We need a replacement battery cartridge for our 2U rack UPS. The owner changes the whole pack every three to five years, often with the UPS running, and today people fumble with loose batteries and live wires. One person should take off the UPS front, unplug the old pack, slide it out and put in a new one. The pack itself should need no tools. Plan on 40,000 a year.

The UPS is fixed. Its bay takes a body 315 mm long and 208 mm wide, within 2 mm, and at most 73 mm high. Only leads and something to pull on may stick out at the front. The charger is set for a 48 V sealed lead-acid string. We need 1,200 W for five minutes, and at full load the UPS draws 70 A for up to two minutes. A short inside or outside the pack mustn't start a fire. The power side mates with genderless 45 A modular poles, 7.9 mm square, four in one column at 7.9 mm pitch, two negative over two positive, with a polarity key at the negative end. The signal side is a seven-way, single-row latched header at 2 mm pitch. Over it the UPS reads battery temperature and the pack's type and date.

Keep it under 12 kg. People will yank it, so the pull feature and the leads must each stand 110 N, and the pack must hold together when lifted by its top or its bottom alone. It lives at 0 to 40 °C. The shell has to be UL 94 V-0, and hydrogen must be able to get out. We assemble packs and harnesses in house, and we have regular suppliers for moulding, sheet metal, presswork, machining, extrusion, plating, die cutting, printing and electrical parts.

## Design

## What the bay and the load leave open

A 48 V lead-acid string is four 12 V blocks. At 1,200 W each must give 300 W for five minutes. A high-rate 9 Ah block, 151 x 94 x 65 mm and 2.6 kg, is rated at about 342 W, so four give 1,370 W, or about 32 A at 43 V. Four weigh 10.4 kg, which leaves 1.6 kg for everything else.

The 70 A peak splits over two poles a side: 35 A each against their 45 A. The other loads are 110 N on the pull feature, 110 N on the leads, and the pack's own 107 N hanging from either half of the shell.

Blocks vary, so I allow 1 mm over nominal on each of their sizes.

## Four blocks in 73 mm of height

Only the 65 mm side fits the height, so the blocks lie on their broad sides, two by two: 302 x 188 mm. The height adds up as 1.7 floor + 0.8 tape + 65 + 0.8 tape + 1.7 roof = 70 mm.

Width is the hard part. A booted terminal stands 6.75 mm off its lid.

| Choice | Option | Result |
|---|---|---|
| Terminals | Two rows face each other | Short jumpers if the tabs stand opposite each other, but then bare tabs 6 mm high are under 5 mm apart in a 16.3 mm channel, with only boots between them |
| | **Both rows face the near side** | Each tab faces plastic. Two jumpers must cross at the front |
| Shell | Folded steel | Stiff, but puts metal within 1.5 mm of booted live terminals |
| | **Moulded PC-ABS** | Insulates, and forms stops and ribs in one piece |
| Overlap of the halves | Both long sides | Takes another 1.45 mm of width; with 95 mm blocks the two channels have only about 1 mm to spare together, and the bay 0.6 mm, so just 1 + 0.6 - 1.45 = 0.15 mm would be left for the moulds' tolerances |
| | **Near side and rear; flush on the far side** | Both channels keep their boots clear, even with 95 mm blocks |
| Closing | Screws or tight snaps | Set a fixed height, while blocks vary by 1 mm |
| | **Foam tape, with loose snaps behind it** | The cover follows the blocks |

## Stops, ribs and the way out for gas

Pockets moulded into the front and near walls stop the blocks and keep the wire channels open. The room is 304.4 x 95.2 mm a row, for blocks up to 152 x 95. Ribs 6.9 mm wide on floor and roof part the two rows, so a block can't bear on a 6.75 mm boot. Ribs of 6.1 mm would clear only the bare 6.0 mm tab, and 95 mm blocks would squeeze the boots by up to 0.65 mm.

The tray's front wall is 42 mm high on the near half and 30 mm on the far half. The cover's lip ends at 48 mm, which leaves an 18 mm opening for the leads. Two slots of 36.5 x 6.5 mm in the roof vent the middle channel, and the front is open as well.

## One fused string

The current runs from the black leads through far front, near rear, near front and far rear blocks to the red leads. Every power wire is one of a pair:

- Leads: two 10 AWG, 10.5 mm². 32 / 10.5 = 3.0 A/mm².
- Jumpers: two 12 AWG, 6.6 mm². 32 / 6.6 = 4.8 A/mm².
- Fuses: 40 A, 58 V DC, one in each wire of the middle jumper, 35 A each at the peak.

Four signal wires serve a temperature sensor on a block's end, away from the power wires. Three serve an identity chip. None touches a battery tab.

## A pole whose force doesn't come from copper

Copper relaxes when it is warm and stressed, so each pole has a 0.8 mm copper contact pressed up by a 0.5 mm stainless leaf. The contact hooks over the leaf's end, which keeps it from backing out. Its narrowest section is 4 x 0.8 = 3.2 mm². Two mated contacts press with an estimated 11 N. A holder keeps the four poles in column and has a raised end for the key.

## Where a yank goes

**Pull tab.** Two tongues of one 0.25 mm film are bonded under the tray over 100 mm. One tongue at 110 N sees 110 / (42 x 0.25) = 10.5 MPa. The foam tape carries the blocks along, and the tray's rear wall, about 1 mm behind them, backs it up.

**Leads.** A comb in the middle channel pinches each 5 mm lead by about a fifth at three places. It is taped to a block's lid. Its front edges stand 0.2 to 0.4 mm behind the tray's front wall and the cover's lip, which are meant to stop it if the tape gives.

**Lifting.** Four pads a side give 4 x 120 x 70 = 33,600 mm². 107 N makes 0.003 MPa.

## Pieces and processes at 40,000 a year

| Piece | Material | Process | What it asks |
|---|---|---|---|
| Tray, cover | PC-ABS V0 | Injection moulding, one slide each | 1.2 mm walls, 0.5° draft, sprue stub sunk in a 0.7 mm well |
| Lead grip | PC-ABS V0 | Two-plate mould | 2° draft on the teeth |
| Pole holder | PC-ABS V0 | Moulded, one slide, heat-staked | Drawn along the poles |
| Pole housings | PA6 V0 | Moulded, one slide, heat-staked | An easy-flowing resin for a floor about 0.55 mm thick |
| Pole contact | Copper, silvered | Progressive die; crimped on its lead | Bends no tighter than 0.8 of the thickness |
| Pole spring | Stainless 301 | Progressive die | Bend of four thicknesses |
| Pull tab, labels | PET film | Steel-rule die | Plain outlines; tongues set over a warm form |
| Foam pads | Two-sided foam tape, HF-1 | Steel-rule die | Stock thickness |

Bought: blocks, push-on receptacles with boots, fuses, sensor, identity chip, signal plug and wire.

## Live parts last

1. Stake a spring into each housing, push the housings into the holder and stake them. Click in the contacts, crimped on their leads. The plug is finished dead.
2. Stick grip, fuses, sensor, chip and upper pads to the blocks. Push on the receptacles, the fused jumper last.
3. Bond the pull tab and the lower pads to the tray.
4. Lay the wired blocks together in a jig and lower them in as one.
5. Press on the cover until its snaps click, test, and apply the labels.

## Check against the brief

| Target | Verdict |
|---|---|
| Body 315 x 208, within 2 mm | Met as drawn: 315 x 209.4 against 317 x 210, without the tongues and leads; the moulds must keep within the 0.6 mm left |
| Height up to 73 mm | Met: 70.2 over the labels, about 71.1 with 66 mm blocks |
| Under 12 kg | Met: 10.9 kg |
| 48 V, 1,200 W for five minutes | Met by new blocks at 25 °C, rated at 1,370 W. Missed at 80% capacity, the usual end of life: about 0.8 x 1,370 = 1,096 W, and less in the cold. Stronger blocks are needed, or the buyer must say if a shorter run will do; the heating of the terminals to be tested |
| Three to five years' use | Not shown: lead-acid life about halves for each 10 °C over 25 °C, so the supplier must state it for 40 °C |
| 70 A for two minutes | Missed at the terminals, the rest to be tested: each pole carries 35 A, under the mate's 45 A, but fuses and jumpers run hard, the blocks must give 70 x 2 = 140 A min of the 32 x 5 = 160 that they give in five minutes, and yield less when drained faster, so their two-minute rating is needed, and each push-on terminal carries the whole 70 A, where its size is usually rated at about 30 A. The blocks need bolted or welded joints made for 70 A; their fit in the channels has to be worked out |
| Short circuit | Missed in part: a short across the whole string is fused at 2 x 40 A, to be tested. One across a single block, or two on the same side of the fuses, has only boots and insulation against it. Each block needs its own pair of fuses close to one terminal, so that only the tabs themselves still rely on boots; the fuses' room and heat have to be worked out |
| Plugs | Pitches met: four poles at 7.9 mm, seven ways at 2 mm; the key's room has to be checked against the UPS's own plug |
| Temperature and identity | Wired, with four and three; the buyer must say which sensor, memory format and pin order the UPS reads |
| 110 N on the pull tab | Film met: even three times 10.5 MPa at the tongues' root is far under PET film's yield, about 100 MPa; bond to be tested |
| 110 N on the leads | To be tested: the tape may give, and a lead may slip in the teeth. Missed without the tape: the grip's edges see only about 8.2 MPa, but they push on the lip with about 75 N, 11 mm below the roof. A strip 24 mm wide sees 75 x 11 / (24 x 1.2² / 6) = 143 MPa, past PC-ABS's yield of about 55. The lip must be stiffened, and the 1.2 mm front wall worked out |
| Lift by either half | 0.003 MPa in the tape; long hanging at 40 °C to be tested |
| No tools on the pack | Met: a thumb latch, and a power plug that pulls off at an estimated 27 to 35 N oiled; its sparking on a running UPS to be tested |
| 0 to 40 °C, V-0 shell | Shell met by material, but only in a grade listed V-0 at 0.7 mm, to which the tray's signal teeth taper; the jumpers reach about 80 °C at the peak from 40 °C, under their 105 °C rating, to be tested |
| Hydrogen | Two slots and an open front; to be tested |
| 40,000 a year | Suits moulding, presswork and die cutting; cavities and assembly time have to be worked out |

Weak spots I must watch or change:

- **Largest blocks.** With 95 mm blocks in both rows the middle channel shrinks to between 6.9 and 7.4 mm, and the near one to about 7.1 mm. The 6.2 mm grip and the 6.75 mm boots still fit, the boots by as little as 6.9 - 6.75 = 0.15 mm. The bay has only 210 - 209.4 = 0.6 mm of width left; what the new terminals add has to be worked out.
- **Fuse margin.** 35 A on a 40 A fuse leaves little for uneven sharing within a pair: 57% in one wire is already 40 A. The split, and what the fuse carries at 40 °C, have to be worked out.
- **Jumper heat.** At 35 A in 3.3 mm² for two minutes the copper would rise by about 80 K if it lost no heat. From 40 °C that passes its 105 °C rating. The insulation soaks up about half of it: 4 mm over 2.4 mm of strands leaves 8 mm² of plastic, and a metre of that takes about 8 x 1.4 = 11 J/K, as much as the copper's 3.3 x 3.45 = 11 J/K. That leaves a rise of about 40 K, to 80 °C, to be tested in the closed pack.
- **Snaps.** They only back up the tape. They overlap by 1.2 mm, about 0.95 with the cover pushed aside, and allow 0.9 mm of rise, so a 66 mm block must squeeze the foam by 0.1 mm.
- **Dry poles.** Without contact oil the plug force rises to an estimated 48 to 64 N.
- **Thin cover.** The melt runs about 210 mm from the sprue to the farthest corner and then down a 1.2 mm skirt, so filling pressure will be high; a filling study must show whether one gate is enough.

The model that follows has neither the new terminals nor the fuses for each block. Both hold up its release, because a hot terminal or an unfused short could start a fire. Nor is the cover's lip stiffened yet. That, and any width that the new terminals add, must be settled before the moulds are cut.

design.py (build123d, millimetres) builds the pieces and their assembly, and ends with product, the parts list, where each made piece names the folder of its shop programs. Its other words: bodies: what moves as one, the first standing still; joins: how the copies of a body hold; joints: a tree, each at 0 in the pose drawn; holds_by: the pair that keeps a setting, or hand, or load; flexible: thin and springy; cables: drawn only; order: each copy with the way it comes from, and how far; show: about six seconds of the product at work; set: formed after fitting; slack: loose by nature, but captive; part_of: the larger machine; yearly: how many are made in a year; spec: the ratings, loads, sizes and flows of such a product; tools: tool points with their payload.

FILE: design.py
"""UPS battery cartridge: one fused 48 V string of four 12 V 9 Ah blocks, with doubled leads and poles."""
from math import cos, radians, sin, tan

from build123d import *


# Shell: the leads leave at -x, the near side is -y
LENGTH, WIDTH, HEIGHT = 315, 209.6, 70
WALL, EDGE_R, INSIDE_R = 1.2, 0.8, 0.5
FLOOR, PLAY = 1.7, 0.25
DRAFT, SHUT_OFF = 0.5, 3
SLOPE = tan(radians(DRAFT))
WELL_D, WELL_H, TRAY_GATE, COVER_GATE = 8, 0.7, (0, 4), (14, 33)  # a well sinks each sprue's stub

# Blocks: on their broad sides, lids toward -y; the pockets take 152 x 95, and the cover follows their height
BLOCK_L, BLOCK_W, BLOCK_H, BLOCK_R, LID = 151, 65, 94, 2, 6
BLOCK_TOL, BLOCK_PLAY = 1, 0.2
TAB_W, TAB_T, TAB_L = 6.35, 0.8, 10  # F2 tab, 250 series
TAB_IN, TAB_PITCH, TAB_RISE = 10, 45, 5.6  # 100 over the tabs
CHANNEL, FAR_Y, JOINT_X = 8.2, 8.9, -0.5  # a wire channel lies before each row of lids; the largest blocks leave room for the boots
PAD, PAD_T, PAD_X, PAD_Y = (120, 70, 2), 0.8, 85, (63, -55)  # two-sided foam tape under and over each block
NEAR_Y, BLOCK_Z = FAR_Y - CHANNEL - BLOCK_H, FLOOR + PAD_T + BLOCK_W / 2
END_X, SLACK = JOINT_X - BLOCK_L - BLOCK_PLAY / 2, BLOCK_TOL + BLOCK_PLAY / 2
STOP_X, STOP_Y = END_X - SLACK, NEAR_Y - SLACK
RIB_X, RIB_T, RIB_H, RIB_LEAD = (7, 50, 100, 145), 1, 5, 2  # each side of the middle, on floor and roof

# Cover
COVER_L, BEVEL, LIP_Z, SKIRT_Z, SKIRT_R = 310, 9, 48, 3, 10
SKIRT_DRAFT = 2.5
DENT_X, DENT_L, DENT_H = (-75, 75), 36.5, 6
VENT_Y, VENT_W, VENT_R = 4, 6.5, 1.2

# Snaps, two on the near side and two at the rear, back up the tape; their windows leave the cover room to rise
BARB_L, BARB_H, BARB_LAND, BARB_OUT, SNAP_PLAY = 14, 4, 0.6, 1.45, 0.9
EAR_L, EAR_Z, CATCH_Z, REAR_SNAP_Y = 26, 61, 55.5, (25, 80)

# Tray, sizes at its rim
TRAY_H, LOW_H, STEP_Y = 42, 30, -3
TRAY_X = COVER_L / 2 - WALL - PLAY - (TRAY_H - SKIRT_Z) * SLOPE
TRAY_Y, FRONT_X = TRAY_X - (COVER_L - WIDTH) / 2, COVER_L / 2 - LENGTH
FLUSH_Y = WIDTH / 2 - (LOW_H - SKIRT_Z) * SLOPE  # the far wall stands under the cover's, flush with it
FRONT_BEVEL, REAR_BEVEL = (6.2, 9.4), 7.8
FRONT_DENT_PITCH, FRONT_DENT_W, FRONT_DENT_H = 70, 49, 11
SIDE_DENT_X, SIDE_DENT_H = (-70, 76), 6.5
MAZE_Y, MAZE_PITCH, MAZE_GAP, MAZE_H = 35, 8, 2.3, 28  # three teeth pinch the signal sleeves

# Pull tab and labels
FILM_T, FILM_Y, FILM_BEND_X, FILM_BEND_R = 0.25, 13.5, FRONT_X - 1, 10
TONGUE_W, TONGUE_GAP, TONGUE_L, TONGUE_R, TONGUE_RISE = 42, 18, 54, 5, 11
FILM_LAP, FILM_BED, ADHESIVE = 100, 0.45, 0.06  # bonded in a bed under the tray
FILM_W = 2 * TONGUE_W + TONGUE_GAP
FILM = ((FRONT_X + FILM_LAP, 0), (FILM_BEND_X, 0),
        (FILM_BEND_X - TONGUE_L * cos(radians(TONGUE_RISE)), TONGUE_L * sin(radians(TONGUE_RISE))))
LABEL_T, WARNING_LABEL, RATING_LABEL = 0.1, (102, 76, 0.5), (142, 72, 5)  # length, width, corner
WARNING_AT, RATING_AT = (-99, 58, HEIGHT + ADHESIVE), (77, 61, HEIGHT + ADHESIVE)

# Power pole: genderless 45 A modular pole, 7.9 square; face at x = 0, hood on +y
POLE, POLE_L, POLE_R, NOSE, HOOD_T, HOOD_Y = 7.9, 24.6, 0.4, 8.2, 0.95, 0.05
POLE_Z = [(1.5 - i) * POLE for i in range(4)]

# Contact, by the middle of its metal: a ramp leads to the crown, and the mate's crown clicks into the hollow behind it
CONTACT_T, CONTACT_R, BLADE_R, BLADE_W, SHOULDER_X, SHOULDER_L, SHOULDER_W = 0.8, 0.65, 0.8, 4, 8.9, 3, 5
CROWN, RAMP, RAMP_L, DETENT, DETENT_L, CURL, CURL_L = (3.05, 0.2), 25, 2.25, 23, 1.6, 97, 0.9
KNEE_X, FOOT_X, NECK_X, FLOOR_Y, SPRING_T = 13, 16.3, 17, -2.7, 0.5
BARREL_X, BARREL_L, BARREL_W, BARREL_H, SEAM = 18, 5, 4.8, 3.2, 0.1  # as crimped: 10 AWG pressed to 90%
HOOK = (CROWN[0] - RAMP_L * cos(radians(RAMP)), CROWN[1] - RAMP_L * sin(radians(RAMP)))
HOLLOW = (CROWN[0] + DETENT_L * cos(radians(DETENT)), CROWN[1] - DETENT_L * sin(radians(DETENT)))
SEAT_Y, LEDGE_Y = FLOOR_Y + SPRING_T, HOLLOW[1] + CONTACT_T / 2
BLADE = ((BARREL_X, SEAT_Y + CONTACT_T / 2), (FOOT_X, SEAT_Y + CONTACT_T / 2), (KNEE_X, HOLLOW[1]), HOLLOW, CROWN,
         HOOK, (HOOK[0] - CURL_L * cos(radians(CURL)), HOOK[1] - CURL_L * sin(radians(CURL))))

# Spring: its root lies in two grooves and is staked through a hole, its tip presses into the blade's hook
SPRING_R, LEAF_W, BEND_X, ROOT_X, ROOT_L, ROOT_W, ROOT_PLAY = 2, 3.8, 16, 16.4, 6.8, 6.2, 0.04
LUG_X, LUG_D, LUG_H = 20.9, 2.5, 0.45
LEAF = ((ROOT_X + ROOT_L, SEAT_Y - SPRING_T / 2), (BEND_X, SEAT_Y - SPRING_T / 2), (1.75, -1.05))
SPRING_FREE = 4.5  # degrees further than it sits: 7 N on the blade, 11 N between mated contacts

# Housing: a section is (x, low y, high y, width)
POLE_TONGUE = ((NOSE, -2.95, -0.3, 5.9), (0.6, -2.88, -0.55, 5.76), (0, -2.2, -0.6, 5.35))
BARREL_BORE = ((POLE_L, -2.8, 2.8, 5.4), (BEND_X, FLOOR_Y, 2.7, 5.24))
ROOT_GROOVES = ((POLE_L, -2.8, SEAT_Y + ROOT_PLAY, 6.4), (ROOT_X, FLOOR_Y, SEAT_Y + ROOT_PLAY, 6.25))
HOOK_BORE = ((BEND_X, FLOOR_Y, 2.7, 4.5), (SHOULDER_X, -2.4, 2.6, 4.37))
SHOULDER_BORE = ((BEND_X, FLOOR_Y, 1.3, 5.24), (SHOULDER_X + SHOULDER_L, -2.5, LEDGE_Y + 0.03, 5.16),
                 (SHOULDER_X, -2.4, LEDGE_Y, 5.1))  # its roof stops the blade
NOSE_BORE = ((SHOULDER_X, -2.4, 1.3, 4.37), (0.6, -2.3, -0.35, 4.22))
STAKE_WINDOW, WINDOW_W = (16.2, 19), 3

# Pole holder, in the poles' frame
HOLDER_X, HOLDER_T, HOLDER_PLAY, STACK_PLAY = 0.8, 1.1, 0.12, 0.25
KEY_X, KEY_W, KEY_H, KEY_WINDOW, KEY_TONGUE = 6, 6.4, 1.2, (9, 3.8), (4.5, 1.6)
NOTCH_X, NOTCH_Z, STAKE_DENT = 2.2, 12.5, (5, 0.6, 1.5)
STAKE_LUG, HOLDER_LIP = (2.6, 0.8, 2.2), 0.9

# Harness
LEAD_D, JUMPER_D, WIRE_D, SLEEVE_D = 5, 4, 1.1, 3.6  # 10 AWG and 12 AWG, both fine-stranded, 105 C and in pairs; 24 AWG
WAYS, WAY_PITCH, SIGNAL_L, LATCH_W = 7, 2, 13, 2.6
LATCH = ((1.6, 1.15), (2, 1.15), (2, 2.7), (12, 3.5), (12, 4.6), (9, 4.6), (9, 4), (5, 3.7), (5, 4.3), (1, 3.4))
RECEPTACLE_GRIP, RECEPTACLE_PINCH, RECEPTACLE_T = 8, 0.06, 0.4  # 250 series, its flat back away from the lid
CURLS, CRIMP, BOOT, BOOT_T = (9, 3, 7.6), (9, 5, 8), (24, 5, 2 * LEAD_D), 0.35
FUSE, FUSE_END_D, FUSE_L = (20, 6, 22), 5, 44  # an ATO fuse, 19.1 x 5.1, in heat-shrink
FUSE_X, FUSE_Z, FUSE_APART = 35, 27.5, 3.1  # on the near rear block's lid
SENSOR, SENSOR_Y, SENSOR_Z = (3.6, 12, 4.6), 60, 25  # on the far front block's end, clear of the power wires
CHIP, CHIP_Z = (3.6, 4.6, 4.6), 20  # TO-92, beneath the sensor
POWER_PLUG = Location((-218, -15.5, 38.5), (0, 0, 41))
SIGNAL_PLUG = Location((-205.5, -30.5, 23), (0, 0, 42))

# Lead grip, in the middle channel: teeth pinch each lead by a fifth; its foot bears on the tray and its head on the cover
GRIP_X, GRIP_Z, GRIP_L, GRIP_PITCH, GRIP_SPAN = -118, 43.5, 26, 6.5, (8, 62)
FENCE_T, TOOTH_D, TOOTH_PITCH, TOOTH_DRAFT = 1.4, 2.7, 8, 2
FOOT, HEAD = (FRONT_X + WALL + 0.5, 22), (WALL + 0.8 - COVER_L / 2, 52)  # x of the front edge, z toward the leads

FROM_X = (Align.MIN, Align.CENTER, Align.CENTER)
TO_X = (Align.MAX, Align.CENTER, Align.CENTER)


def skirt_y(z):
    """The inside of the cover's skirt at a height."""
    return WIDTH / 2 - WALL - (z - SKIRT_Z) * SLOPE


def tray_form(wall=0, floor=0):
    """The tray as a solid; less its wall and floor, the room inside it."""
    with BuildPart() as form:
        with BuildSketch(Plane.XY.offset(TRAY_H)):
            Polygon((FRONT_X, -TRAY_Y), (TRAY_X - REAR_BEVEL, -TRAY_Y), (TRAY_X, REAR_BEVEL - TRAY_Y), (TRAY_X, FLUSH_Y),
                    (FRONT_X + FRONT_BEVEL[0], FLUSH_Y), (FRONT_X, FLUSH_Y - FRONT_BEVEL[1]), align=None)
            offset(amount=-wall, kind=Kind.INTERSECTION)
        extrude(amount=floor - TRAY_H, taper=DRAFT)
        # Dents hold the blocks off the front and near walls, where the wires run
        with BuildSketch(), Locations((STOP_X - WALL + wall, 0)), GridLocations(0, FRONT_DENT_PITCH, 1, 2):
            Rectangle(2 * CHANNEL, FRONT_DENT_W + 2 * wall, align=TO_X[:2])
        extrude(amount=FRONT_DENT_H + wall, taper=DRAFT, mode=Mode.SUBTRACT)
        with BuildSketch(), Locations([(x, STOP_Y - WALL + wall) for x in SIDE_DENT_X]):
            Rectangle(DENT_L + 2 * wall, 2 * CHANNEL, align=(Align.CENTER, Align.MAX))
        extrude(amount=SIDE_DENT_H + wall, taper=DRAFT, mode=Mode.SUBTRACT)
        fillet(form.edges() - form.edges().group_by(Axis.Z)[-1], INSIDE_R if wall else EDGE_R)
    return form.part


def tray_step():
    """The room over the low far half of the tray, where the leads leave."""
    with BuildPart() as step:
        with BuildSketch(Plane.XY.offset(LOW_H)), Locations((0, STEP_Y)):
            Rectangle(2 * LENGTH, WIDTH, align=(Align.CENTER, Align.MIN))
        extrude(amount=HEIGHT, taper=-SHUT_OFF)
    return step.part


def snap_windows(plane, places, z, reach):
    """A window round each barb that stands on z, from a plane outward."""
    with BuildPart() as windows:
        with BuildSketch(plane), Locations([(place, z + BARB_H / 2) for place in places]):
            Rectangle(BARB_L + 2 * SNAP_PLAY, BARB_H + 2 * SNAP_PLAY)
        extrude(amount=reach)
    return windows.part


def ear_windows():
    return snap_windows(Plane.XZ.offset(TRAY_Y - WALL - PLAY), DENT_X, CATCH_Z - BARB_H, HEIGHT)


def rear_windows():
    return snap_windows(Plane.YZ.offset(TRAY_X), REAR_SNAP_Y, LOW_H, HEIGHT)


def ribs(z, height):
    # Ribs keep the middle channel open, so that no block bears on a terminal; their bevels lead the blocks in
    width = CHANNEL - SLACK - BLOCK_PLAY
    with BuildPart() as row:
        with BuildSketch(Plane.XY.offset(z)), Locations([(side * x, FAR_Y - SLACK - width / 2) for x in RIB_X for side in (-1, 1)]):
            Rectangle(RIB_T, width)
        extrude(amount=height, taper=DRAFT)
        chamfer(row.edges().filter_by(Axis.X).group_by(Axis.Z)[-1 if height > 0 else 0], RIB_LEAD)
    return row.part


def gate_well(gate, z, inward, wall=0):
    """A dish in a face at height z; with the wall, the swell behind it."""
    with BuildPart() as well:
        with BuildSketch(Plane.XY.offset(z + inward * wall)), Locations(gate):
            Circle(WELL_D / 2 + wall)
        extrude(amount=inward * WELL_H, taper=45)
    return well.part


def signal_maze():
    # A fence on the far front dent; the sleeves wind between its tooth and two on the front wall
    wall_x, fence_x = FRONT_X + WALL, STOP_X - WALL
    tooth = fence_x - wall_x - MAZE_GAP + WALL / 2
    with BuildPart() as maze:
        with BuildSketch(Plane.XY.offset(FRONT_DENT_H + WALL / 2)):
            with Locations((fence_x + WALL / 2, MAZE_Y)):
                Rectangle(WALL, 3 * MAZE_PITCH)
            with Locations((fence_x + (WALL - tooth) / 2, MAZE_Y),
                           *[(wall_x + (tooth - WALL / 2) / 2, MAZE_Y + side * MAZE_PITCH) for side in (-1, 1)]):
                RectangleRounded(tooth, RIB_T, RIB_T / 3)
        extrude(amount=MAZE_H - FRONT_DENT_H - WALL / 2, taper=DRAFT)
    return maze.part


def make_tray():
    rim_x = TRAY_X - (TRAY_H - LOW_H) * SLOPE
    tip_x = skirt_y(LOW_H) + (COVER_L - WIDTH) / 2 + BARB_OUT - PLAY
    with BuildPart() as tray:
        add(tray_form())
        add([tray_form(WALL, FLOOR), tray_step()], mode=Mode.SUBTRACT)
        # Ears on the near rim take the cover's barbs
        with BuildSketch(Plane.XY.offset(TRAY_H)), Locations([(x, WALL / 2 - TRAY_Y) for x in DENT_X]):
            Rectangle(EAR_L, WALL)
        extrude(amount=EAR_Z - TRAY_H, taper=DRAFT)
        chamfer(tray.edges().filter_by(Axis.X).group_by(Axis.Z)[-1].group_by(Axis.Y)[0], WALL / 3)
        add(ear_windows(), mode=Mode.SUBTRACT)
        # Barbs on the rear rim catch in the cover's rear wall
        with BuildSketch(*[Plane.XZ.offset(-y) for y in REAR_SNAP_Y]):
            Polygon((rim_x - WALL, LOW_H), (tip_x, LOW_H), (tip_x, LOW_H + BARB_LAND), (rim_x - WALL / 3, LOW_H + BARB_H),
                    (rim_x - WALL + BARB_H * SLOPE, LOW_H + BARB_H), align=None)
        extrude(amount=BARB_L / 2, both=True)
        add([ribs(FLOOR, RIB_H), signal_maze(), gate_well(TRAY_GATE, 0, 1, FLOOR)])
        add(gate_well(TRAY_GATE, 0, 1), mode=Mode.SUBTRACT)
        # Bed for the pull tab
        with Locations((FRONT_X + FILM_LAP / 2, FILM_Y)):
            Box(FILM_LAP + 1, FILM_W + 1, 2 * FILM_BED, mode=Mode.SUBTRACT)
    return tray.part


def cover_form(wall=0, roof=0):
    """The cover as a solid; less its wall and roof, the room inside it."""
    with BuildPart() as form:
        with BuildSketch(Plane.XY.offset(SKIRT_Z)) as plan:
            Rectangle(COVER_L, WIDTH)
            chamfer(plan.vertices().group_by(Axis.Y)[0], BEVEL)
            offset(amount=-wall, kind=Kind.INTERSECTION)
        extrude(amount=HEIGHT - SKIRT_Z - roof, taper=DRAFT)
        # Dents hold the near blocks' tabs off the skirt
        with BuildSketch(Plane.XY.offset(HEIGHT)), Locations([(x, STOP_Y - WALL + wall) for x in DENT_X]):
            Rectangle(DENT_L + 2 * wall, 2 * CHANNEL, align=(Align.CENTER, Align.MAX))
        extrude(amount=-DENT_H - wall, taper=DRAFT, mode=Mode.SUBTRACT)
        fillet(form.edges() - form.edges().group_by(Axis.Z)[0], INSIDE_R if wall else EDGE_R)
    return form.part


def cover_mouth():
    """The room under the front lip and the skirts."""
    head_x = BEVEL - COVER_L / 2
    foot_x = head_x + (LIP_Z - SKIRT_Z) * tan(radians(SKIRT_DRAFT))
    with BuildPart() as mouth:
        with BuildSketch(Plane.XZ) as side:
            Polygon((-LENGTH, -HEIGHT), (LENGTH, -HEIGHT), (LENGTH, SKIRT_Z), (foot_x, SKIRT_Z), (head_x, LIP_Z), (-LENGTH, LIP_Z),
                    align=None)
            fillet(side.vertices().sort_by_distance((foot_x, SKIRT_Z))[0], SKIRT_R)
        extrude(amount=WIDTH, both=True)
        # The far skirt ends over the tray's wall
        with BuildSketch(Plane.XY.offset(LOW_H + SNAP_PLAY)), Locations((0, FLUSH_Y - 2 * WALL)):
            Rectangle(2 * LENGTH, WIDTH, align=(Align.CENTER, Align.MIN))
        extrude(amount=-HEIGHT, taper=-SHUT_OFF)
    return mouth.part


def barb_slits():
    # Slits in the dents' floors free the barbs from the mould
    with BuildPart() as slits:
        with BuildSketch(Plane.XY.offset(CATCH_Z)), Locations([(x, -skirt_y(CATCH_Z)) for x in DENT_X]):
            Rectangle(BARB_L, BARB_OUT, align=(Align.CENTER, Align.MIN))
        extrude(amount=HEIGHT - DENT_H - CATCH_Z, taper=-SHUT_OFF)
    return slits.part


def make_cover():
    with BuildPart() as cover:
        add(cover_form())
        add([cover_form(WALL, FLOOR), cover_mouth(), rear_windows(), barb_slits()], mode=Mode.SUBTRACT)
        # Hydrogen vents over the middle channel
        with BuildSketch(Plane.XY.offset(HEIGHT)), Locations([(x, VENT_Y) for x in DENT_X]):
            RectangleRounded(DENT_L, VENT_W, VENT_R)
        extrude(amount=-FLOOR, taper=SHUT_OFF, mode=Mode.SUBTRACT)
        fillet(cover.edges(Select.LAST).group_by(Axis.Z)[-1], INSIDE_R)
        # Barbs catch in the tray's ears
        with BuildSketch(*[Plane.YZ.offset(x) for x in DENT_X]), Locations((-skirt_y(CATCH_Z), CATCH_Z)):
            Polygon((-PLAY, 0), (-PLAY, -BARB_H), (BARB_OUT, -BARB_LAND), (BARB_OUT, 0), align=None)
        extrude(amount=BARB_L / 2, both=True)
        add([ribs(HEIGHT - FLOOR, -RIB_H), gate_well(COVER_GATE, HEIGHT, -1, FLOOR)])
        add(gate_well(COVER_GATE, HEIGHT, -1), mode=Mode.SUBTRACT)
    return cover.part


def strip(middle, thickness, radius, width):
    """A strip bent along a middle line in the xy plane."""
    with BuildPart() as bent:
        with BuildSketch():
            with BuildLine():
                FilletPolyline(*middle, radius=radius + thickness / 2)
            trace(line_width=thickness)
        extrude(amount=width / 2, both=True)
    return bent.part


def pull_tab_outline(tip_x):
    """One film with two tongues."""
    with BuildSketch() as outline:
        with Locations((tip_x, 0)):
            Rectangle(FILM[0][0] - tip_x, FILM_W, align=FROM_X[:2])
            Rectangle(FILM_BEND_X - tip_x, TONGUE_GAP, align=FROM_X[:2], mode=Mode.SUBTRACT)
        fillet(outline.vertices(), TONGUE_R)
    return outline.sketch


def make_pull_tab():
    outline = pull_tab_outline(FILM[-1][0] + FILM_T / 5)
    with BuildPart() as tab:
        add(strip(FILM, FILM_T, FILM_BEND_R, FILM_W), rotation=(90, 0, 0))
        extrude(outline, amount=TONGUE_L, both=True, mode=Mode.INTERSECT)
    return tab.part


def die_cut(length, width, radius, thickness):
    with BuildPart() as sheet:
        with BuildSketch():
            RectangleRounded(length, width, radius)
        extrude(amount=thickness)
    return sheet.part


def make_warning_label():
    return die_cut(*WARNING_LABEL, LABEL_T)


def make_rating_label():
    return die_cut(*RATING_LABEL, LABEL_T)


def make_foam_pad():
    # A flame-retardant foam, UL 94 HF-1
    return die_cut(*PAD, PAD_T)

def make_lead_grip():
    """Its back is taped to a lid at y = 0; the near row of blocks shuts the leads in."""
    (low, high), rear, throat = GRIP_SPAN, GRIP_X + GRIP_L / 2 + WALL, GRIP_X - GRIP_L / 2 - WALL
    with BuildPart() as grip:
        with BuildSketch(Plane.XZ) as plate:
            Polygon((FOOT[0], low), (rear, low), (rear, high), (HEAD[0], high), HEAD, (throat, HEAD[1]), (throat, FOOT[1]), FOOT, align=None)
            fillet(plate.vertices(), WALL)
        extrude(amount=WALL)
        with BuildSketch(Plane.XZ.offset(WALL)), Locations((GRIP_X, GRIP_Z)), GridLocations(0, GRIP_PITCH, 1, 5):
            SlotOverall(GRIP_L, FENCE_T)
            with GridLocations(TOOTH_PITCH, 0, 3, 1):
                Circle(TOOTH_D / 2)
        extrude(amount=LEAD_D, taper=TOOTH_DRAFT)
    return grip.part


def tapered(sections):
    with BuildPart() as prism:
        for x, low, high, width in sections:
            with BuildSketch(Plane.YZ.offset(x)), Locations((low, 0)):
                Rectangle(high - low, width, align=FROM_X[:2])
        loft(ruled=True)
    return prism.part


def pole_bore():
    """The room for barrel, spring and blade; it runs on into the tongue as a trough."""
    with BuildPart() as bore:
        add([tapered(sections) for sections in (BARREL_BORE, ROOT_GROOVES, HOOK_BORE, SHOULDER_BORE, NOSE_BORE)])
    return bore.part


def pole_window():
    # Seat for the holder's lug
    start, end = STAKE_WINDOW
    with BuildPart() as window, Locations((start, FLOOR_Y + SPRING_T / 2)):
        Box(end - start, POLE_L, WINDOW_W, align=(Align.MIN, Align.MAX, Align.CENTER))
    return window.part

def housing_blank():
    with BuildPart() as blank:
        with BuildSketch(Plane.YZ.offset(NOSE)):
            RectangleRounded(POLE, POLE, POLE_R)
        extrude(amount=POLE_L - NOSE, taper=DRAFT)
        # Hood and tongue: the mate's tongue enters the hood
        with BuildSketch(Plane.YZ.offset(NOSE)):
            RectangleRounded(POLE, POLE, POLE_R)
            Rectangle(POLE - 2 * HOOD_T, POLE - 2 * HOOD_T, mode=Mode.SUBTRACT)
            split(bisect_by=Plane.YZ.offset(HOOD_Y))
        extrude(amount=-NOSE, taper=DRAFT)
        add(tapered(POLE_TONGUE))
        add([pole_bore(), pole_window()], mode=Mode.SUBTRACT)
    return blank.part


def make_pole_housing():
    with BuildPart() as housing:
        add(housing_blank())
        # A hot punch dents the floor and raises a lug in the spring's hole
        with Locations(Plane.XZ.offset(-FLOOR_Y)), Locations((LUG_X, 0)):
            Cylinder(LUG_D / 2, 2 * LUG_H)
        with Locations(Plane.XZ.offset(POLE / 2)), Locations((LUG_X, 0)):
            Cylinder(LUG_D / 2 - 0.1, 3 * LUG_H, mode=Mode.SUBTRACT)
    return housing.part


def stepped_strip(middle, thickness, radius, rows):
    """A bent strip whose width steps along it; rows: (width, from x, to x)."""
    with BuildPart() as cut:
        add(strip(middle, thickness, radius, POLE))
        with BuildSketch(Plane.XZ):
            for width, start, end in rows:
                with Locations((start, 0)):
                    Rectangle(end - start, width, align=FROM_X[:2])
        extrude(amount=POLE, both=True, mode=Mode.INTERSECT)
    return cut.part


def contact_blade():
    """Its shoulders bear the spring's preload; its tip hooks over the spring's end."""
    return stepped_strip(BLADE, CONTACT_T, BLADE_R, ((BLADE_W, 0, BARREL_X), (SHOULDER_W, SHOULDER_X, SHOULDER_X + SHOULDER_L)))


def make_pole_contact():
    """As crimped on its lead; silvered, with a film of contact oil."""
    with BuildPart() as contact:
        with BuildSketch(Plane.YZ.offset(NECK_X)), Locations((SEAT_Y + BARREL_H / 2, 0)):
            RectangleRounded(BARREL_H, BARREL_W, CONTACT_R + CONTACT_T)
            RectangleRounded(BARREL_H - 2 * CONTACT_T, BARREL_W - 2 * CONTACT_T, CONTACT_R, mode=Mode.SUBTRACT)
            Rectangle(BARREL_H, SEAM, align=FROM_X[:2], mode=Mode.SUBTRACT)
        extrude(amount=BARREL_X + BARREL_L - NECK_X)
        # The wings run out into the blade, so that the neck keeps its full section
        with BuildSketch():
            Polygon((NECK_X, SEAT_Y + CONTACT_T), (BARREL_X, SEAT_Y + BARREL_H / 2), (BARREL_X, POLE), (NECK_X, POLE), align=None)
        extrude(amount=POLE, both=True, mode=Mode.SUBTRACT)
        add(contact_blade())
    return contact.part


def spring_rows(tip):
    """Leaf and root."""
    return ((LEAF_W, tip, ROOT_X), (ROOT_W, ROOT_X, ROOT_X + ROOT_L))


def make_pole_spring():
    with BuildPart() as spring:
        add(stepped_strip(LEAF, SPRING_T, SPRING_R, spring_rows(0)))
        with Locations(Plane.XZ), Locations((LUG_X, 0)):
            Cylinder(LUG_D / 2, POLE, mode=Mode.SUBTRACT)
    return spring.part


def holder_form(wall=0):
    """The room for the poles and the mate's key; with the wall, the holder as a solid."""
    grow, radius = 2 * (wall + (NOSE - HOLDER_X) * SLOPE), POLE_R + wall / 2
    with BuildPart() as form:
        with BuildSketch(Plane.YZ.offset(HOLDER_X)):
            RectangleRounded(POLE + 2 * HOLDER_PLAY + grow, 4 * POLE + 2 * STACK_PLAY + grow, radius)
            with Locations(((POLE - KEY_W) / 2, 2 * POLE)):
                RectangleRounded(KEY_W + 2 * HOLDER_PLAY + grow, 2 * (KEY_H + STACK_PLAY) + grow, radius)
        extrude(amount=POLE_L + wall - HOLDER_X, taper=DRAFT)
    return form.part


def holder_front():
    """The room before the front rim: only the staked side reaches the poles' faces."""
    with BuildPart() as front:
        with BuildSketch(Plane.YZ.offset(KEY_X)), Locations((-HOLDER_LIP, 0)):
            Rectangle(POLE_L, 3 * POLE_L, align=FROM_X[:2])
        extrude(amount=-KEY_X, taper=-SHUT_OFF)
        with BuildSketch(Plane.YZ.offset(NOTCH_X)), GridLocations(0, 2 * NOTCH_Z + POLE_L, 1, 2):
            Rectangle(2 * POLE_L, POLE_L)
        extrude(amount=-NOTCH_X, taper=-SHUT_OFF)
        # The hood side is cut back to clear the poles' gate scars
        with BuildSketch(Plane.YZ.offset(NOSE + HOLDER_T)), Locations((POLE, 0)):
            Rectangle(POLE + HOLDER_LIP, 4 * POLE - 2 * HOLDER_LIP)
        extrude(amount=-NOSE, taper=-SHUT_OFF)
    return front.part


def holder_window():
    """A window round a tongue that rubs on the mate's key."""
    with BuildPart() as window:
        with BuildSketch(Plane.XY.offset(2 * POLE + KEY_H)), Locations(((KEY_X + POLE_L) / 2, (POLE - KEY_W) / 2)):
            Rectangle(*KEY_WINDOW)
            Rectangle(*KEY_TONGUE, align=FROM_X[:2], mode=Mode.SUBTRACT)
        extrude(amount=POLE_L)
    return window.part


def holder_blank():
    """The holder as moulded."""
    with BuildPart() as blank:
        add(holder_form(HOLDER_T))
        add([holder_form(), holder_front(), holder_window()], mode=Mode.SUBTRACT)
        # Opening for the leads; its lip stops the poles
        with BuildSketch(Plane.YZ.offset(POLE_L)):
            RectangleRounded(POLE - 2 * HOLDER_LIP, 4 * POLE - 2 * HOLDER_LIP, POLE_R)
        extrude(amount=HOLDER_T, taper=-DRAFT, mode=Mode.SUBTRACT)
    return blank.part


def make_pole_holder():
    x = sum(STAKE_WINDOW) / 2
    wall_y = (x - NOSE) * SLOPE - POLE / 2 - HOLDER_PLAY
    with BuildPart() as holder:
        add(holder_blank())
        # A hot punch dents the wall and raises a lug in each pole's window
        with Locations([(x, wall_y, z) for z in POLE_Z]):
            Box(STAKE_LUG[0], 2 * STAKE_LUG[1], STAKE_LUG[2])
            with Locations((0, -HOLDER_T)):
                Box(STAKE_DENT[0], 2 * STAKE_DENT[1], STAKE_DENT[2], mode=Mode.SUBTRACT)
    return holder.part


def make_battery_block():
    """Lid on y = 0, F2 tabs at the +x end, minus on top."""
    with BuildPart() as block:
        with BuildSketch(Plane.XZ):
            RectangleRounded(BLOCK_L, BLOCK_W, BLOCK_R)
        extrude(amount=-BLOCK_H)
        fillet(block.edges().filter_by(Plane.XZ), BLOCK_R / 2)
        # Seam of the lid
        with BuildSketch(Plane.XZ.offset(-LID)):
            Rectangle(BLOCK_L, BLOCK_W)
            RectangleRounded(BLOCK_L - 1, BLOCK_W - 1, BLOCK_R, mode=Mode.SUBTRACT)
        extrude(amount=0.6, mode=Mode.SUBTRACT)
        with Locations([(BLOCK_L / 2 - TAB_IN, -TAB_RISE, side * TAB_PITCH / 2) for side in (-1, 1)]):
            Box(TAB_T, TAB_RISE, TAB_W, align=(Align.MAX, Align.MIN, Align.CENTER))
            Box(TAB_L, TAB_T, TAB_W, align=TO_X)
    return block.part


# A receptacle's mouth is at x = 0, its tab's middle at y = 0, and its crimp barrel toward -x
BACK_Y, ON_BACK = -TAB_T / 2 - RECEPTACLE_T, (Align.MAX, Align.MIN, Align.CENTER)


def make_receptacle():
    with BuildPart() as receptacle:
        with Locations((-CURLS[0], BACK_Y)):
            Box(*CRIMP, align=ON_BACK)
        fillet(receptacle.edges().filter_by(Axis.X), CRIMP[1] / 3)
        with Locations((0, BACK_Y)):
            Box(*CURLS, align=ON_BACK)
        Box(RECEPTACLE_GRIP, TAB_T - RECEPTACLE_PINCH, TAB_W, align=TO_X, mode=Mode.SUBTRACT)
    return receptacle.part


def make_receptacle_boot():
    with BuildPart() as boot:
        with Locations((0, BACK_Y)):
            Box(*BOOT, align=ON_BACK)
        offset(amount=BOOT_T, openings=boot.faces().filter_by(Axis.X))
    return boot.part


def make_fuse():
    """Its wires run along x, past the blades; the body stands on +z."""
    with BuildPart() as fuse:
        with Locations((0, 0, (FUSE[2] - FUSE[1]) / 2)):
            Box(*FUSE)
        Cylinder(FUSE_END_D / 2, FUSE_L, rotation=(0, 90, 0))
    return fuse.part


def make_temperature_sensor():
    """Stuck by its face at x = 0, leads at y = 0."""
    with BuildPart() as sensor:
        Box(*SENSOR, align=ON_BACK)
    return sensor.part


def make_identity_chip():
    """Stuck by its flat at x = 0, leads at y = 0."""
    with BuildPart() as chip:
        Box(*CHIP, align=ON_BACK)
        fillet(chip.edges().filter_by(Axis.Y).group_by(Axis.X)[0], CHIP[0] / 2)
    return chip.part


def make_signal_plug():
    """Face at x = 0."""
    with BuildPart() as plug:
        Box(SIGNAL_L, WAY_PITCH + 0.3, WAYS * WAY_PITCH + 0.3, align=FROM_X)
        with Locations((SIGNAL_L / 2, 0.3, 0.5)):
            Box(SIGNAL_L / 2, WAY_PITCH + 1.2, WAYS * WAY_PITCH + 2.5, align=FROM_X)
        with BuildSketch(Plane.YZ), GridLocations(0, WAY_PITCH, 1, WAYS):
            Rectangle(1.5, 1.5)
        extrude(amount=SIGNAL_L / 3, mode=Mode.SUBTRACT)
    return plug.part


def make_signal_latch():
    """The plug's thumb latch, rooted at its nose."""
    with BuildPart() as latch:
        with BuildSketch():
            Polygon(*LATCH, align=None)
        extrude(amount=LATCH_W / 2, both=True)
    return latch.part


# A block is (end of the pack, y of its lid, the way to its tabs): the far row's tabs meet in the middle, the near row's lie at the ends
BLOCKS = [(-1, FAR_Y, 1), (1, FAR_Y, -1), (-1, NEAR_Y, -1), (1, NEAR_Y, 1)]
BLOCK_AT = [Location((JOINT_X + end * (BLOCK_L + BLOCK_PLAY) / 2, y, BLOCK_Z), (0, 90 - 90 * way, 0)) for end, y, way in BLOCKS]
LOW_Z, HIGH_Z = BLOCK_Z - TAB_PITCH / 2, BLOCK_Z + TAB_PITCH / 2
MOUTH_X = BLOCK_L / 2 - TAB_IN - TAB_L + RECEPTACLE_GRIP

if __name__ == "__main__":
    block, receptacle, boot, fuse, pad = make_battery_block(), make_receptacle(), make_receptacle_boot(), make_fuse(), make_foam_pad()
    housing, contact, spring = make_pole_housing(), make_pole_contact(), make_pole_spring()
    poles = [POWER_PLUG * Location((0, 0, z)) for z in POLE_Z]
    tabs = [place * Location((MOUTH_X, -TAB_RISE, side * TAB_PITCH / 2)) for place in BLOCK_AT for side in (-1, 1)]
    assembly = Compound(children=[
        Location() * make_tray(),  # Tray-1
        Location() * make_cover(),  # Cover-1
        Location((0, FILM_Y, FILM_BED - ADHESIVE - FILM_T / 2)) * make_pull_tab(),  # Pull tab-1
        Location(WARNING_AT) * make_warning_label(),  # Warning label-1
        Location(RATING_AT) * make_rating_label(),  # Rating label-1
        *[place * block for place in BLOCK_AT],  # Battery block
        *[Location((end * PAD_X, y, z)) * pad for z in (HEIGHT - FLOOR - PAD_T, FLOOR) for y in PAD_Y for end in (-1, 1)],  # Foam pad
        Location((0, FAR_Y, 0)) * make_lead_grip(),  # Lead grip-1
        *[place * receptacle for place in tabs],  # Receptacle
        *[place * boot for place in tabs],  # Receptacle boot
        *[Location((FUSE_X, NEAR_Y - FUSE[1] / 2, FUSE_Z + side * FUSE_APART), (90 - 90 * side, 0, 0)) * fuse for side in (1, -1)],  # Fuse
        Location((END_X, SENSOR_Y, SENSOR_Z)) * make_temperature_sensor(),  # Temperature sensor-1
        Location((END_X, SENSOR_Y, CHIP_Z)) * make_identity_chip(),  # Identity chip-1
        POWER_PLUG * make_pole_holder(),  # Pole holder-1
        *[place * housing for place in poles[:2]],  # Black pole housing
        *[place * housing for place in poles[2:]],  # Red pole housing
        *[place * spring for place in poles],  # Pole spring
        *[place * contact for place in poles],  # Pole contact
        SIGNAL_PLUG * make_signal_plug(),  # Signal plug-1
        SIGNAL_PLUG * make_signal_latch(),  # Signal plug latch-1
    ])

# The string: black leads, far front block, jumper, near rear block, fused jumper, near front block, jumper, far rear block, red leads
# Every power wire is one of a pair, which shares the current
EXIT_X, CROSS_X, RUN_X, BEND_R, CLIMB = FRONT_X - 1, END_X - 4.9, -50, 11, 0.25
MIDDLE_Y, SIDE_Y = (row - TAB_RISE + BACK_Y + BOOT[1] / 2 for row in (FAR_Y, NEAR_Y))
CRIMP_X = [(place * Pos(MOUTH_X - CURLS[0] - CRIMP[0], 0)).position.X for place in BLOCK_AT]
BACK, FORE, NEARER, FARTHER, UP = [1, 0, 0], [-1, 0, 0], [0, -1, 0], [0, 1, 0], [0, 0, 1]
POWER_X, SIGNAL_X = list(POWER_PLUG.x_axis.direction), list(SIGNAL_PLUG.x_axis.direction)


def via(x, y, z, way=BACK):
    return ["frame", [x, y, z], way]


def cable(d, colour, *through):
    return {"d": d, "finish": f"{colour} plastic", "through": list(through)}


def turn_back(x, y, low, high):
    """A half circle from the lower height to the upper."""
    return [via(x, y, low), via(x + (high - low) / 2, y, (low + high) / 2, UP), via(x, y, high, FORE)]


def lead(pole, colour, *onward):
    """From a pole over the low wall, staggered to pass under the lip, and through the grip."""
    barrel = ["power plug", list((POWER_PLUG * Pos(BARREL_X + BARREL_L, 0, POLE_Z[pole])).position), POWER_X]
    y, z, slot = 5.6 - 2.4 * (pole % 2), LIP_Z - 2.6 - 4.3 * pole, GRIP_Z + (1.5 - pole) * GRIP_PITCH
    return cable(LEAD_D, colour, barrel, via(EXIT_X, y + 0.3, z), via(END_X, y, z),
                 *[via(GRIP_X + end * GRIP_L / 2, MIDDLE_Y, slot) for end in (-1, 1)], *onward)


def red_loop(up):
    """Between the far row's tabs, and back to the rear block's plus."""
    z = HIGH_Z - 2 * LEAD_D - 2 * BOOT_T + up
    return [via(RUN_X, MIDDLE_Y, z), via(70 + up, MIDDLE_Y, z), *turn_back(125, MIDDLE_Y, 25 + up, HIGH_Z - up),
            via(CRIMP_X[1], MIDDLE_Y, HIGH_Z - up, FORE)]


def crossing(z):
    """Out of the middle channel, and climbing behind the front wall, over the dent and the low tab, into the near channel."""
    start, end = MIDDLE_Y - 0.1, SIDE_Y - 1.2
    return [via(GRIP_X, start, z, FORE), via(CROSS_X + BEND_R, start, z + 1, [-1, 0, CLIMB / 2]),
            via(CROSS_X, start - BEND_R, z + 5, [0, -1, CLIMB]),
            via(CROSS_X, end + BEND_R, z + 11, NEARER), via(CROSS_X + BEND_R, end, z + 11)]


def jumpers(side):
    """The upper or lower wire of each of the three pairs; the third is cut for its fuse."""
    up, fuse_z = side * JUMPER_D / 2, FUSE_Z + side * FUSE_APART
    return [cable(JUMPER_D, "black", *stations) for stations in (
        [via(CRIMP_X[0], MIDDLE_Y, LOW_Z + up, FORE), *crossing(11 + up), via(-95, SIDE_Y, 22 + up), via(10, SIDE_Y, HIGH_Z + up),
         via(CRIMP_X[3], SIDE_Y, HIGH_Z + up)],
        [via(CRIMP_X[1], MIDDLE_Y, LOW_Z - up), *turn_back(50, MIDDLE_Y, LOW_Z - up, 37.5 + up), *crossing(19 + up),
         *turn_back(-110, SIDE_Y, 30 + up, HIGH_Z - up), via(CRIMP_X[2], SIDE_Y, HIGH_Z - up, FORE)],
        [via(CRIMP_X[2], SIDE_Y, LOW_Z + up), via(RUN_X, SIDE_Y, LOW_Z + up), via(FUSE_X - FUSE_L / 2, NEAR_Y - FUSE[1] / 2, fuse_z)],
        [via(FUSE_X + FUSE_L / 2, NEAR_Y - FUSE[1] / 2, fuse_z), via(CRIMP_X[3], SIDE_Y, LOW_Z + up)])]


TWIN = (LEAD_D / 2, -LEAD_D / 2)
LEADS = [*[lead(pole, "black", *[via(x, MIDDLE_Y, HIGH_Z + up) for x in (RUN_X, CRIMP_X[0])]) for pole, up in enumerate(TWIN)],
         *[lead(pole, "#b01018", *red_loop(up)) for pole, up in enumerate(TWIN, 2)]]


def sleeve(start, heading, over, x, z):
    """Over the low wall, down at x and under the leads, between the tray's teeth, and on to the far block's end."""
    fore, aft = FRONT_X + WALL + MAZE_GAP / 2 + 0.2, STOP_X - WALL - MAZE_GAP / 2
    return [via(*start, heading), via(EXIT_X, STEP_Y + SLEEVE_D / 2, over), via(x, -0.5, LOW_H, [0.2, 0.6, -0.8]),
            via(x, 4.2, LOW_H - 2.5, [0, 1, -CLIMB]),
            *[via(gap, MAZE_Y + i * MAZE_PITCH, z, FARTHER) for i, gap in ((-1, aft), (0, fore), (1, aft))],
            via(END_X - SENSOR[0] / 2, SENSOR_Y - LEAD_D, z, FARTHER)]


# The sensor's four wires share the upper sleeve, the chip's three the lower; neither touches a tab
SLEEVES = {SENSOR_Z: sleeve((-172, -5.5, 37), [0.8, 0.5, 0.1], 36.5, END_X - SLEEVE_D / 2, SENSOR_Z),
           CHIP_Z: sleeve((-178, -4.7, 31), [0.8, 0.4, 0.4], 32.8, FRONT_X + WALL + SLEEVE_D / 2, CHIP_Z)}
WIRES = [*[(colour, SENSOR_Z) for colour in ("black", "#3030b0", "white", "#d8b830")],
         *[(colour, CHIP_Z) for colour in ("#3050e0", "#c01828", "white")]]


def wire(way, colour, z):
    contact = ["signal plug", list((SIGNAL_PLUG * Pos(SIGNAL_L, 0, ((WAYS - 1) / 2 - way) * WAY_PITCH)).position), SIGNAL_X]
    across, up = (way % 2 - 0.5) * WIRE_D, (0.5 - way // 2 % 2) * WIRE_D
    stations = [*SLEEVES[z], via(END_X - SENSOR[0] / 2, SENSOR_Y, z, FARTHER)]
    return cable(WIRE_D, colour, contact, *[via(x + across, y + across, height + up, heading) for _, (x, y, height), heading in stations])


HOUSINGS = [f"{colour} pole housing-{i}" for colour in ("Black", "Red") for i in (1, 2)]
SPRINGS, CONTACTS = ([f"Pole {name}-{i}" for i in range(1, 5)] for name in ("spring", "contact"))
SHELL = {"material": "PC-ABS V0", "finish": "#2b2c36 plastic"}
PUSH_ON = "push-on terminal 6.35 x 0.8, tinned, 6.6 to 10.5 mm2 in one or two wires, with boot"
SIGNAL = {"bought": "signal plug, 7 ways, 2 mm pitch, latched, with crimp contacts", "material": "PA6 V0", "finish": "black plastic"}
ON_BLOCK = {1: [(["Lead grip-1"], NEARER), (["Temperature sensor-1", "Identity chip-1"], FORE)],
            4: [(["Fuse-1"], NEARER), (["Fuse-2"], NEARER)]}

product = {
    "name": "UPS battery cartridge 48 V 9 Ah",
    "yearly": 40000,
    "part_of": "2U rack UPS",

    "pieces": {
        "Tray": {"folder": "tray", **SHELL},
        "Cover": {"folder": "cover", **SHELL},
        "Pull tab": {"folder": "pull_tab", "material": "PET", "finish": "clear", "flexible": True},
        "Warning label": {"folder": "warning_label", "material": "PET", "finish": "#ffffff plastic"},
        "Rating label": {"folder": "rating_label", "material": "PET", "finish": "#ffffff plastic"},
        "Foam pad": {"folder": "foam_pad", "material": "foam", "finish": "black foam"},
        "Lead grip": {"folder": "lead_grip", **SHELL},
        "Pole holder": {"folder": "pole_holder", **SHELL, "set": True},
        "Black pole housing": {"folder": "pole_housing", "material": "PA6 V0", "finish": "black plastic", "set": True},
        "Red pole housing": {"folder": "pole_housing", "material": "PA6 V0", "finish": "#d01820 plastic", "set": True},
        "Pole contact": {"folder": "pole_contact", "material": "copper", "finish": "silver"},
        "Pole spring": {"folder": "pole_spring", "material": "stainless spring steel 301", "finish": "stainless steel", "flexible": True},
        "Battery block": {"bought": "sealed lead-acid battery 12 V 9 Ah, high rate, F2 tabs", "material": "ABS",
                          "finish": "#30313b plastic", "grams": 2600},
        "Receptacle": {"bought": PUSH_ON, "material": "brass C260", "finish": "tin", "grams": 2},
        "Receptacle boot": {"bought": PUSH_ON, "material": "PA6 V0", "finish": "clear", "grams": 0.3},
        "Fuse": {"bought": "in-line blade fuse 40 A 58 V DC, ATO in two crimp clips, in heat-shrink", "finish": "black plastic", "grams": 5},
        "Temperature sensor": {"bought": "surface temperature sensor Pt1000, 4 wires", "finish": "black plastic", "grams": 0.5},
        "Identity chip": {"bought": "identity memory, TO-92, 3 wires, 5 V 0.005 W", "finish": "black plastic", "grams": 0.2},
        "Signal plug": {**SIGNAL, "grams": 1},
        "Signal plug latch": {**SIGNAL, "grams": 0.1},
    },
    "bodies": {"frame": ["Tray-1"], "power plug": ["Pole holder-1", *HOUSINGS, *SPRINGS, *CONTACTS],
               "signal plug": ["Signal plug-1"], "latch": ["Signal plug latch-1"]},
    # Each glue is a self-adhesive back or a tape; the cables' crimps aren't listed
    "joins": [["Cover-1", "Tray-1", "snap"], ["Pull tab-1", "Tray-1", "glue"],
              ["Warning label-1", "Cover-1", "glue"], ["Rating label-1", "Cover-1", "glue"],
              ["Lead grip-1", "Battery block-1", "glue"], ["Fuse-1", "Battery block-4", "glue"], ["Fuse-2", "Battery block-4", "glue"],
              ["Temperature sensor-1", "Battery block-1", "glue"], ["Identity chip-1", "Battery block-1", "glue"],
              # The pads bond cover, blocks and tray into one block, which may be lifted by either half
              *[[f"Foam pad-{i + 1}", other, "glue"] for i in range(8)
                for other in (f"Battery block-{i % 4 + 1}", ("Cover-1", "Tray-1")[i // 4])],
              # A receptacle holds by its sprung curls and a dimple in the tab's hole
              *[[f"Receptacle-{i + 1}", f"Battery block-{i // 2 + 1}", "press"] for i in range(8)],
              *[["Pole holder-1", housing, "stake"] for housing in HOUSINGS],
              *[[*pair, "stake"] for pair in zip(HOUSINGS, SPRINGS)],
              *[[*pair, "snap"] for pair in zip(SPRINGS, CONTACTS)]],

    "joints": [*[{"name": name, "type": "ball", "on": "frame", "moves": body, "at": [EXIT_X, MIDDLE_Y, (LOW_H + LIP_Z) / 2], "axis": BACK,
                  "slack": True} for name, body in (("leads", "power plug"), ("wires", "signal plug"))],
               # The latch is one moulding with its plug: a thumb bends it and it springs back by itself
               {"name": "latch", "type": "hinge", "on": "signal plug", "moves": "latch", "at": list((SIGNAL_PLUG * Pos(LATCH[1])).position),
                "axis": [0, 0, -1], "range": [0, 9], "holds_by": "hand"}],
    "cables": [*LEADS, *jumpers(1), *jumpers(-1), *[wire(way, *entry) for way, entry in enumerate(WIRES)],
               *[cable(SLEEVE_D, "black", *stations) for stations in SLEEVES.values()]],
    # The harness is finished dead, with its contacts housed; the blocks are wired on the bench, the fused jumper last,
    # laid together in a jig, and set into the tray as one by a vacuum lifter
    "order": [
        *[{"group": f"pole {i}", "steps": [{"put": [housing]}, {"put": [spring], "from": POWER_X, "travel": 30}]}
          for i, (housing, spring) in enumerate(zip(HOUSINGS, SPRINGS), 1)],
        {"group": "plug", "steps": [
            {"put": ["Pole holder-1"]},
            *[{"put": [f"@pole {i}"], "from": [-v for v in POWER_X], "travel": 30} for i in range(1, 5)],
            {"put": CONTACTS, "from": POWER_X, "travel": 30}]},
        *[{"group": f"block {i}", "steps": [
            {"put": [f"Battery block-{i}"]},
            *[{"put": copies, "from": side, "travel": 15} for copies, side in ON_BLOCK.get(i, ())],
            *[{"put": [f"Receptacle-{n}", f"Receptacle boot-{n}"], "from": [-way, 0, 0], "travel": 15} for n in (2 * i - 1, 2 * i)],
            {"put": [f"Foam pad-{i}"], "from": UP, "travel": 10}]} for i, (_, _, way) in enumerate(BLOCKS, 1)],
        {"group": "string", "steps": [{"put": ["@block 1"]}, *[{"put": [f"@block {i}"], "from": NEARER, "travel": 110} for i in (2, 3, 4)]]},
        {"put": ["Tray-1"]},
        {"put": ["Pull tab-1"], "path": [[0, 0, -1], [-FILM_LAP - 10, 0, 0]]},
        {"put": [f"Foam pad-{i}" for i in range(5, 9)], "from": UP, "travel": 50},
        {"put": ["@plug", "Signal plug-1", "Signal plug latch-1", "@string"], "from": UP, "travel": 80},
        {"put": ["Cover-1"], "from": UP, "travel": 80},
        {"put": ["Warning label-1", "Rating label-1"], "from": UP, "travel": 10}],
    "show": [{"move": {"latch": 9}, "seconds": 0.7}, {"move": {"wires.lean": 10}, "seconds": 1}, {"move": {"leads.lean": -10}, "seconds": 1.3},
             {"move": {"leads.lean": 0}, "seconds": 1.3}, {"move": {"wires.lean": 0}, "seconds": 1}, {"move": {"latch": 0}, "seconds": 0.7}],
    # The watts hold for five minutes; the amps are each pole's and each fuse's half of the 70 A that 3 kW draws for about two
    "spec": {"size": [None, WIDTH, HEIGHT], "grams": 10890, "volts": 48, "watts": 1370, "celsius": [0, 40],
             "mates": [["Black pole housing-1", "45 A modular pole 7.9 x 7.9"], ["Signal plug-1", "7-way header at 2 mm"]],
             "amps": dict.fromkeys(CONTACTS, 35),
             # The latch frees only the signal plug; the power plug pulls off, and the UPS's own plate holds the pack in
             "swap": {"pull": FORE, "grip": "Pull tab-1", "release": "latch", "tools": False},
             "loads": [{"on": grip, "newtons": 110, "way": FORE} for grip in ("Pull tab-1", "Lead grip-1")]},
}
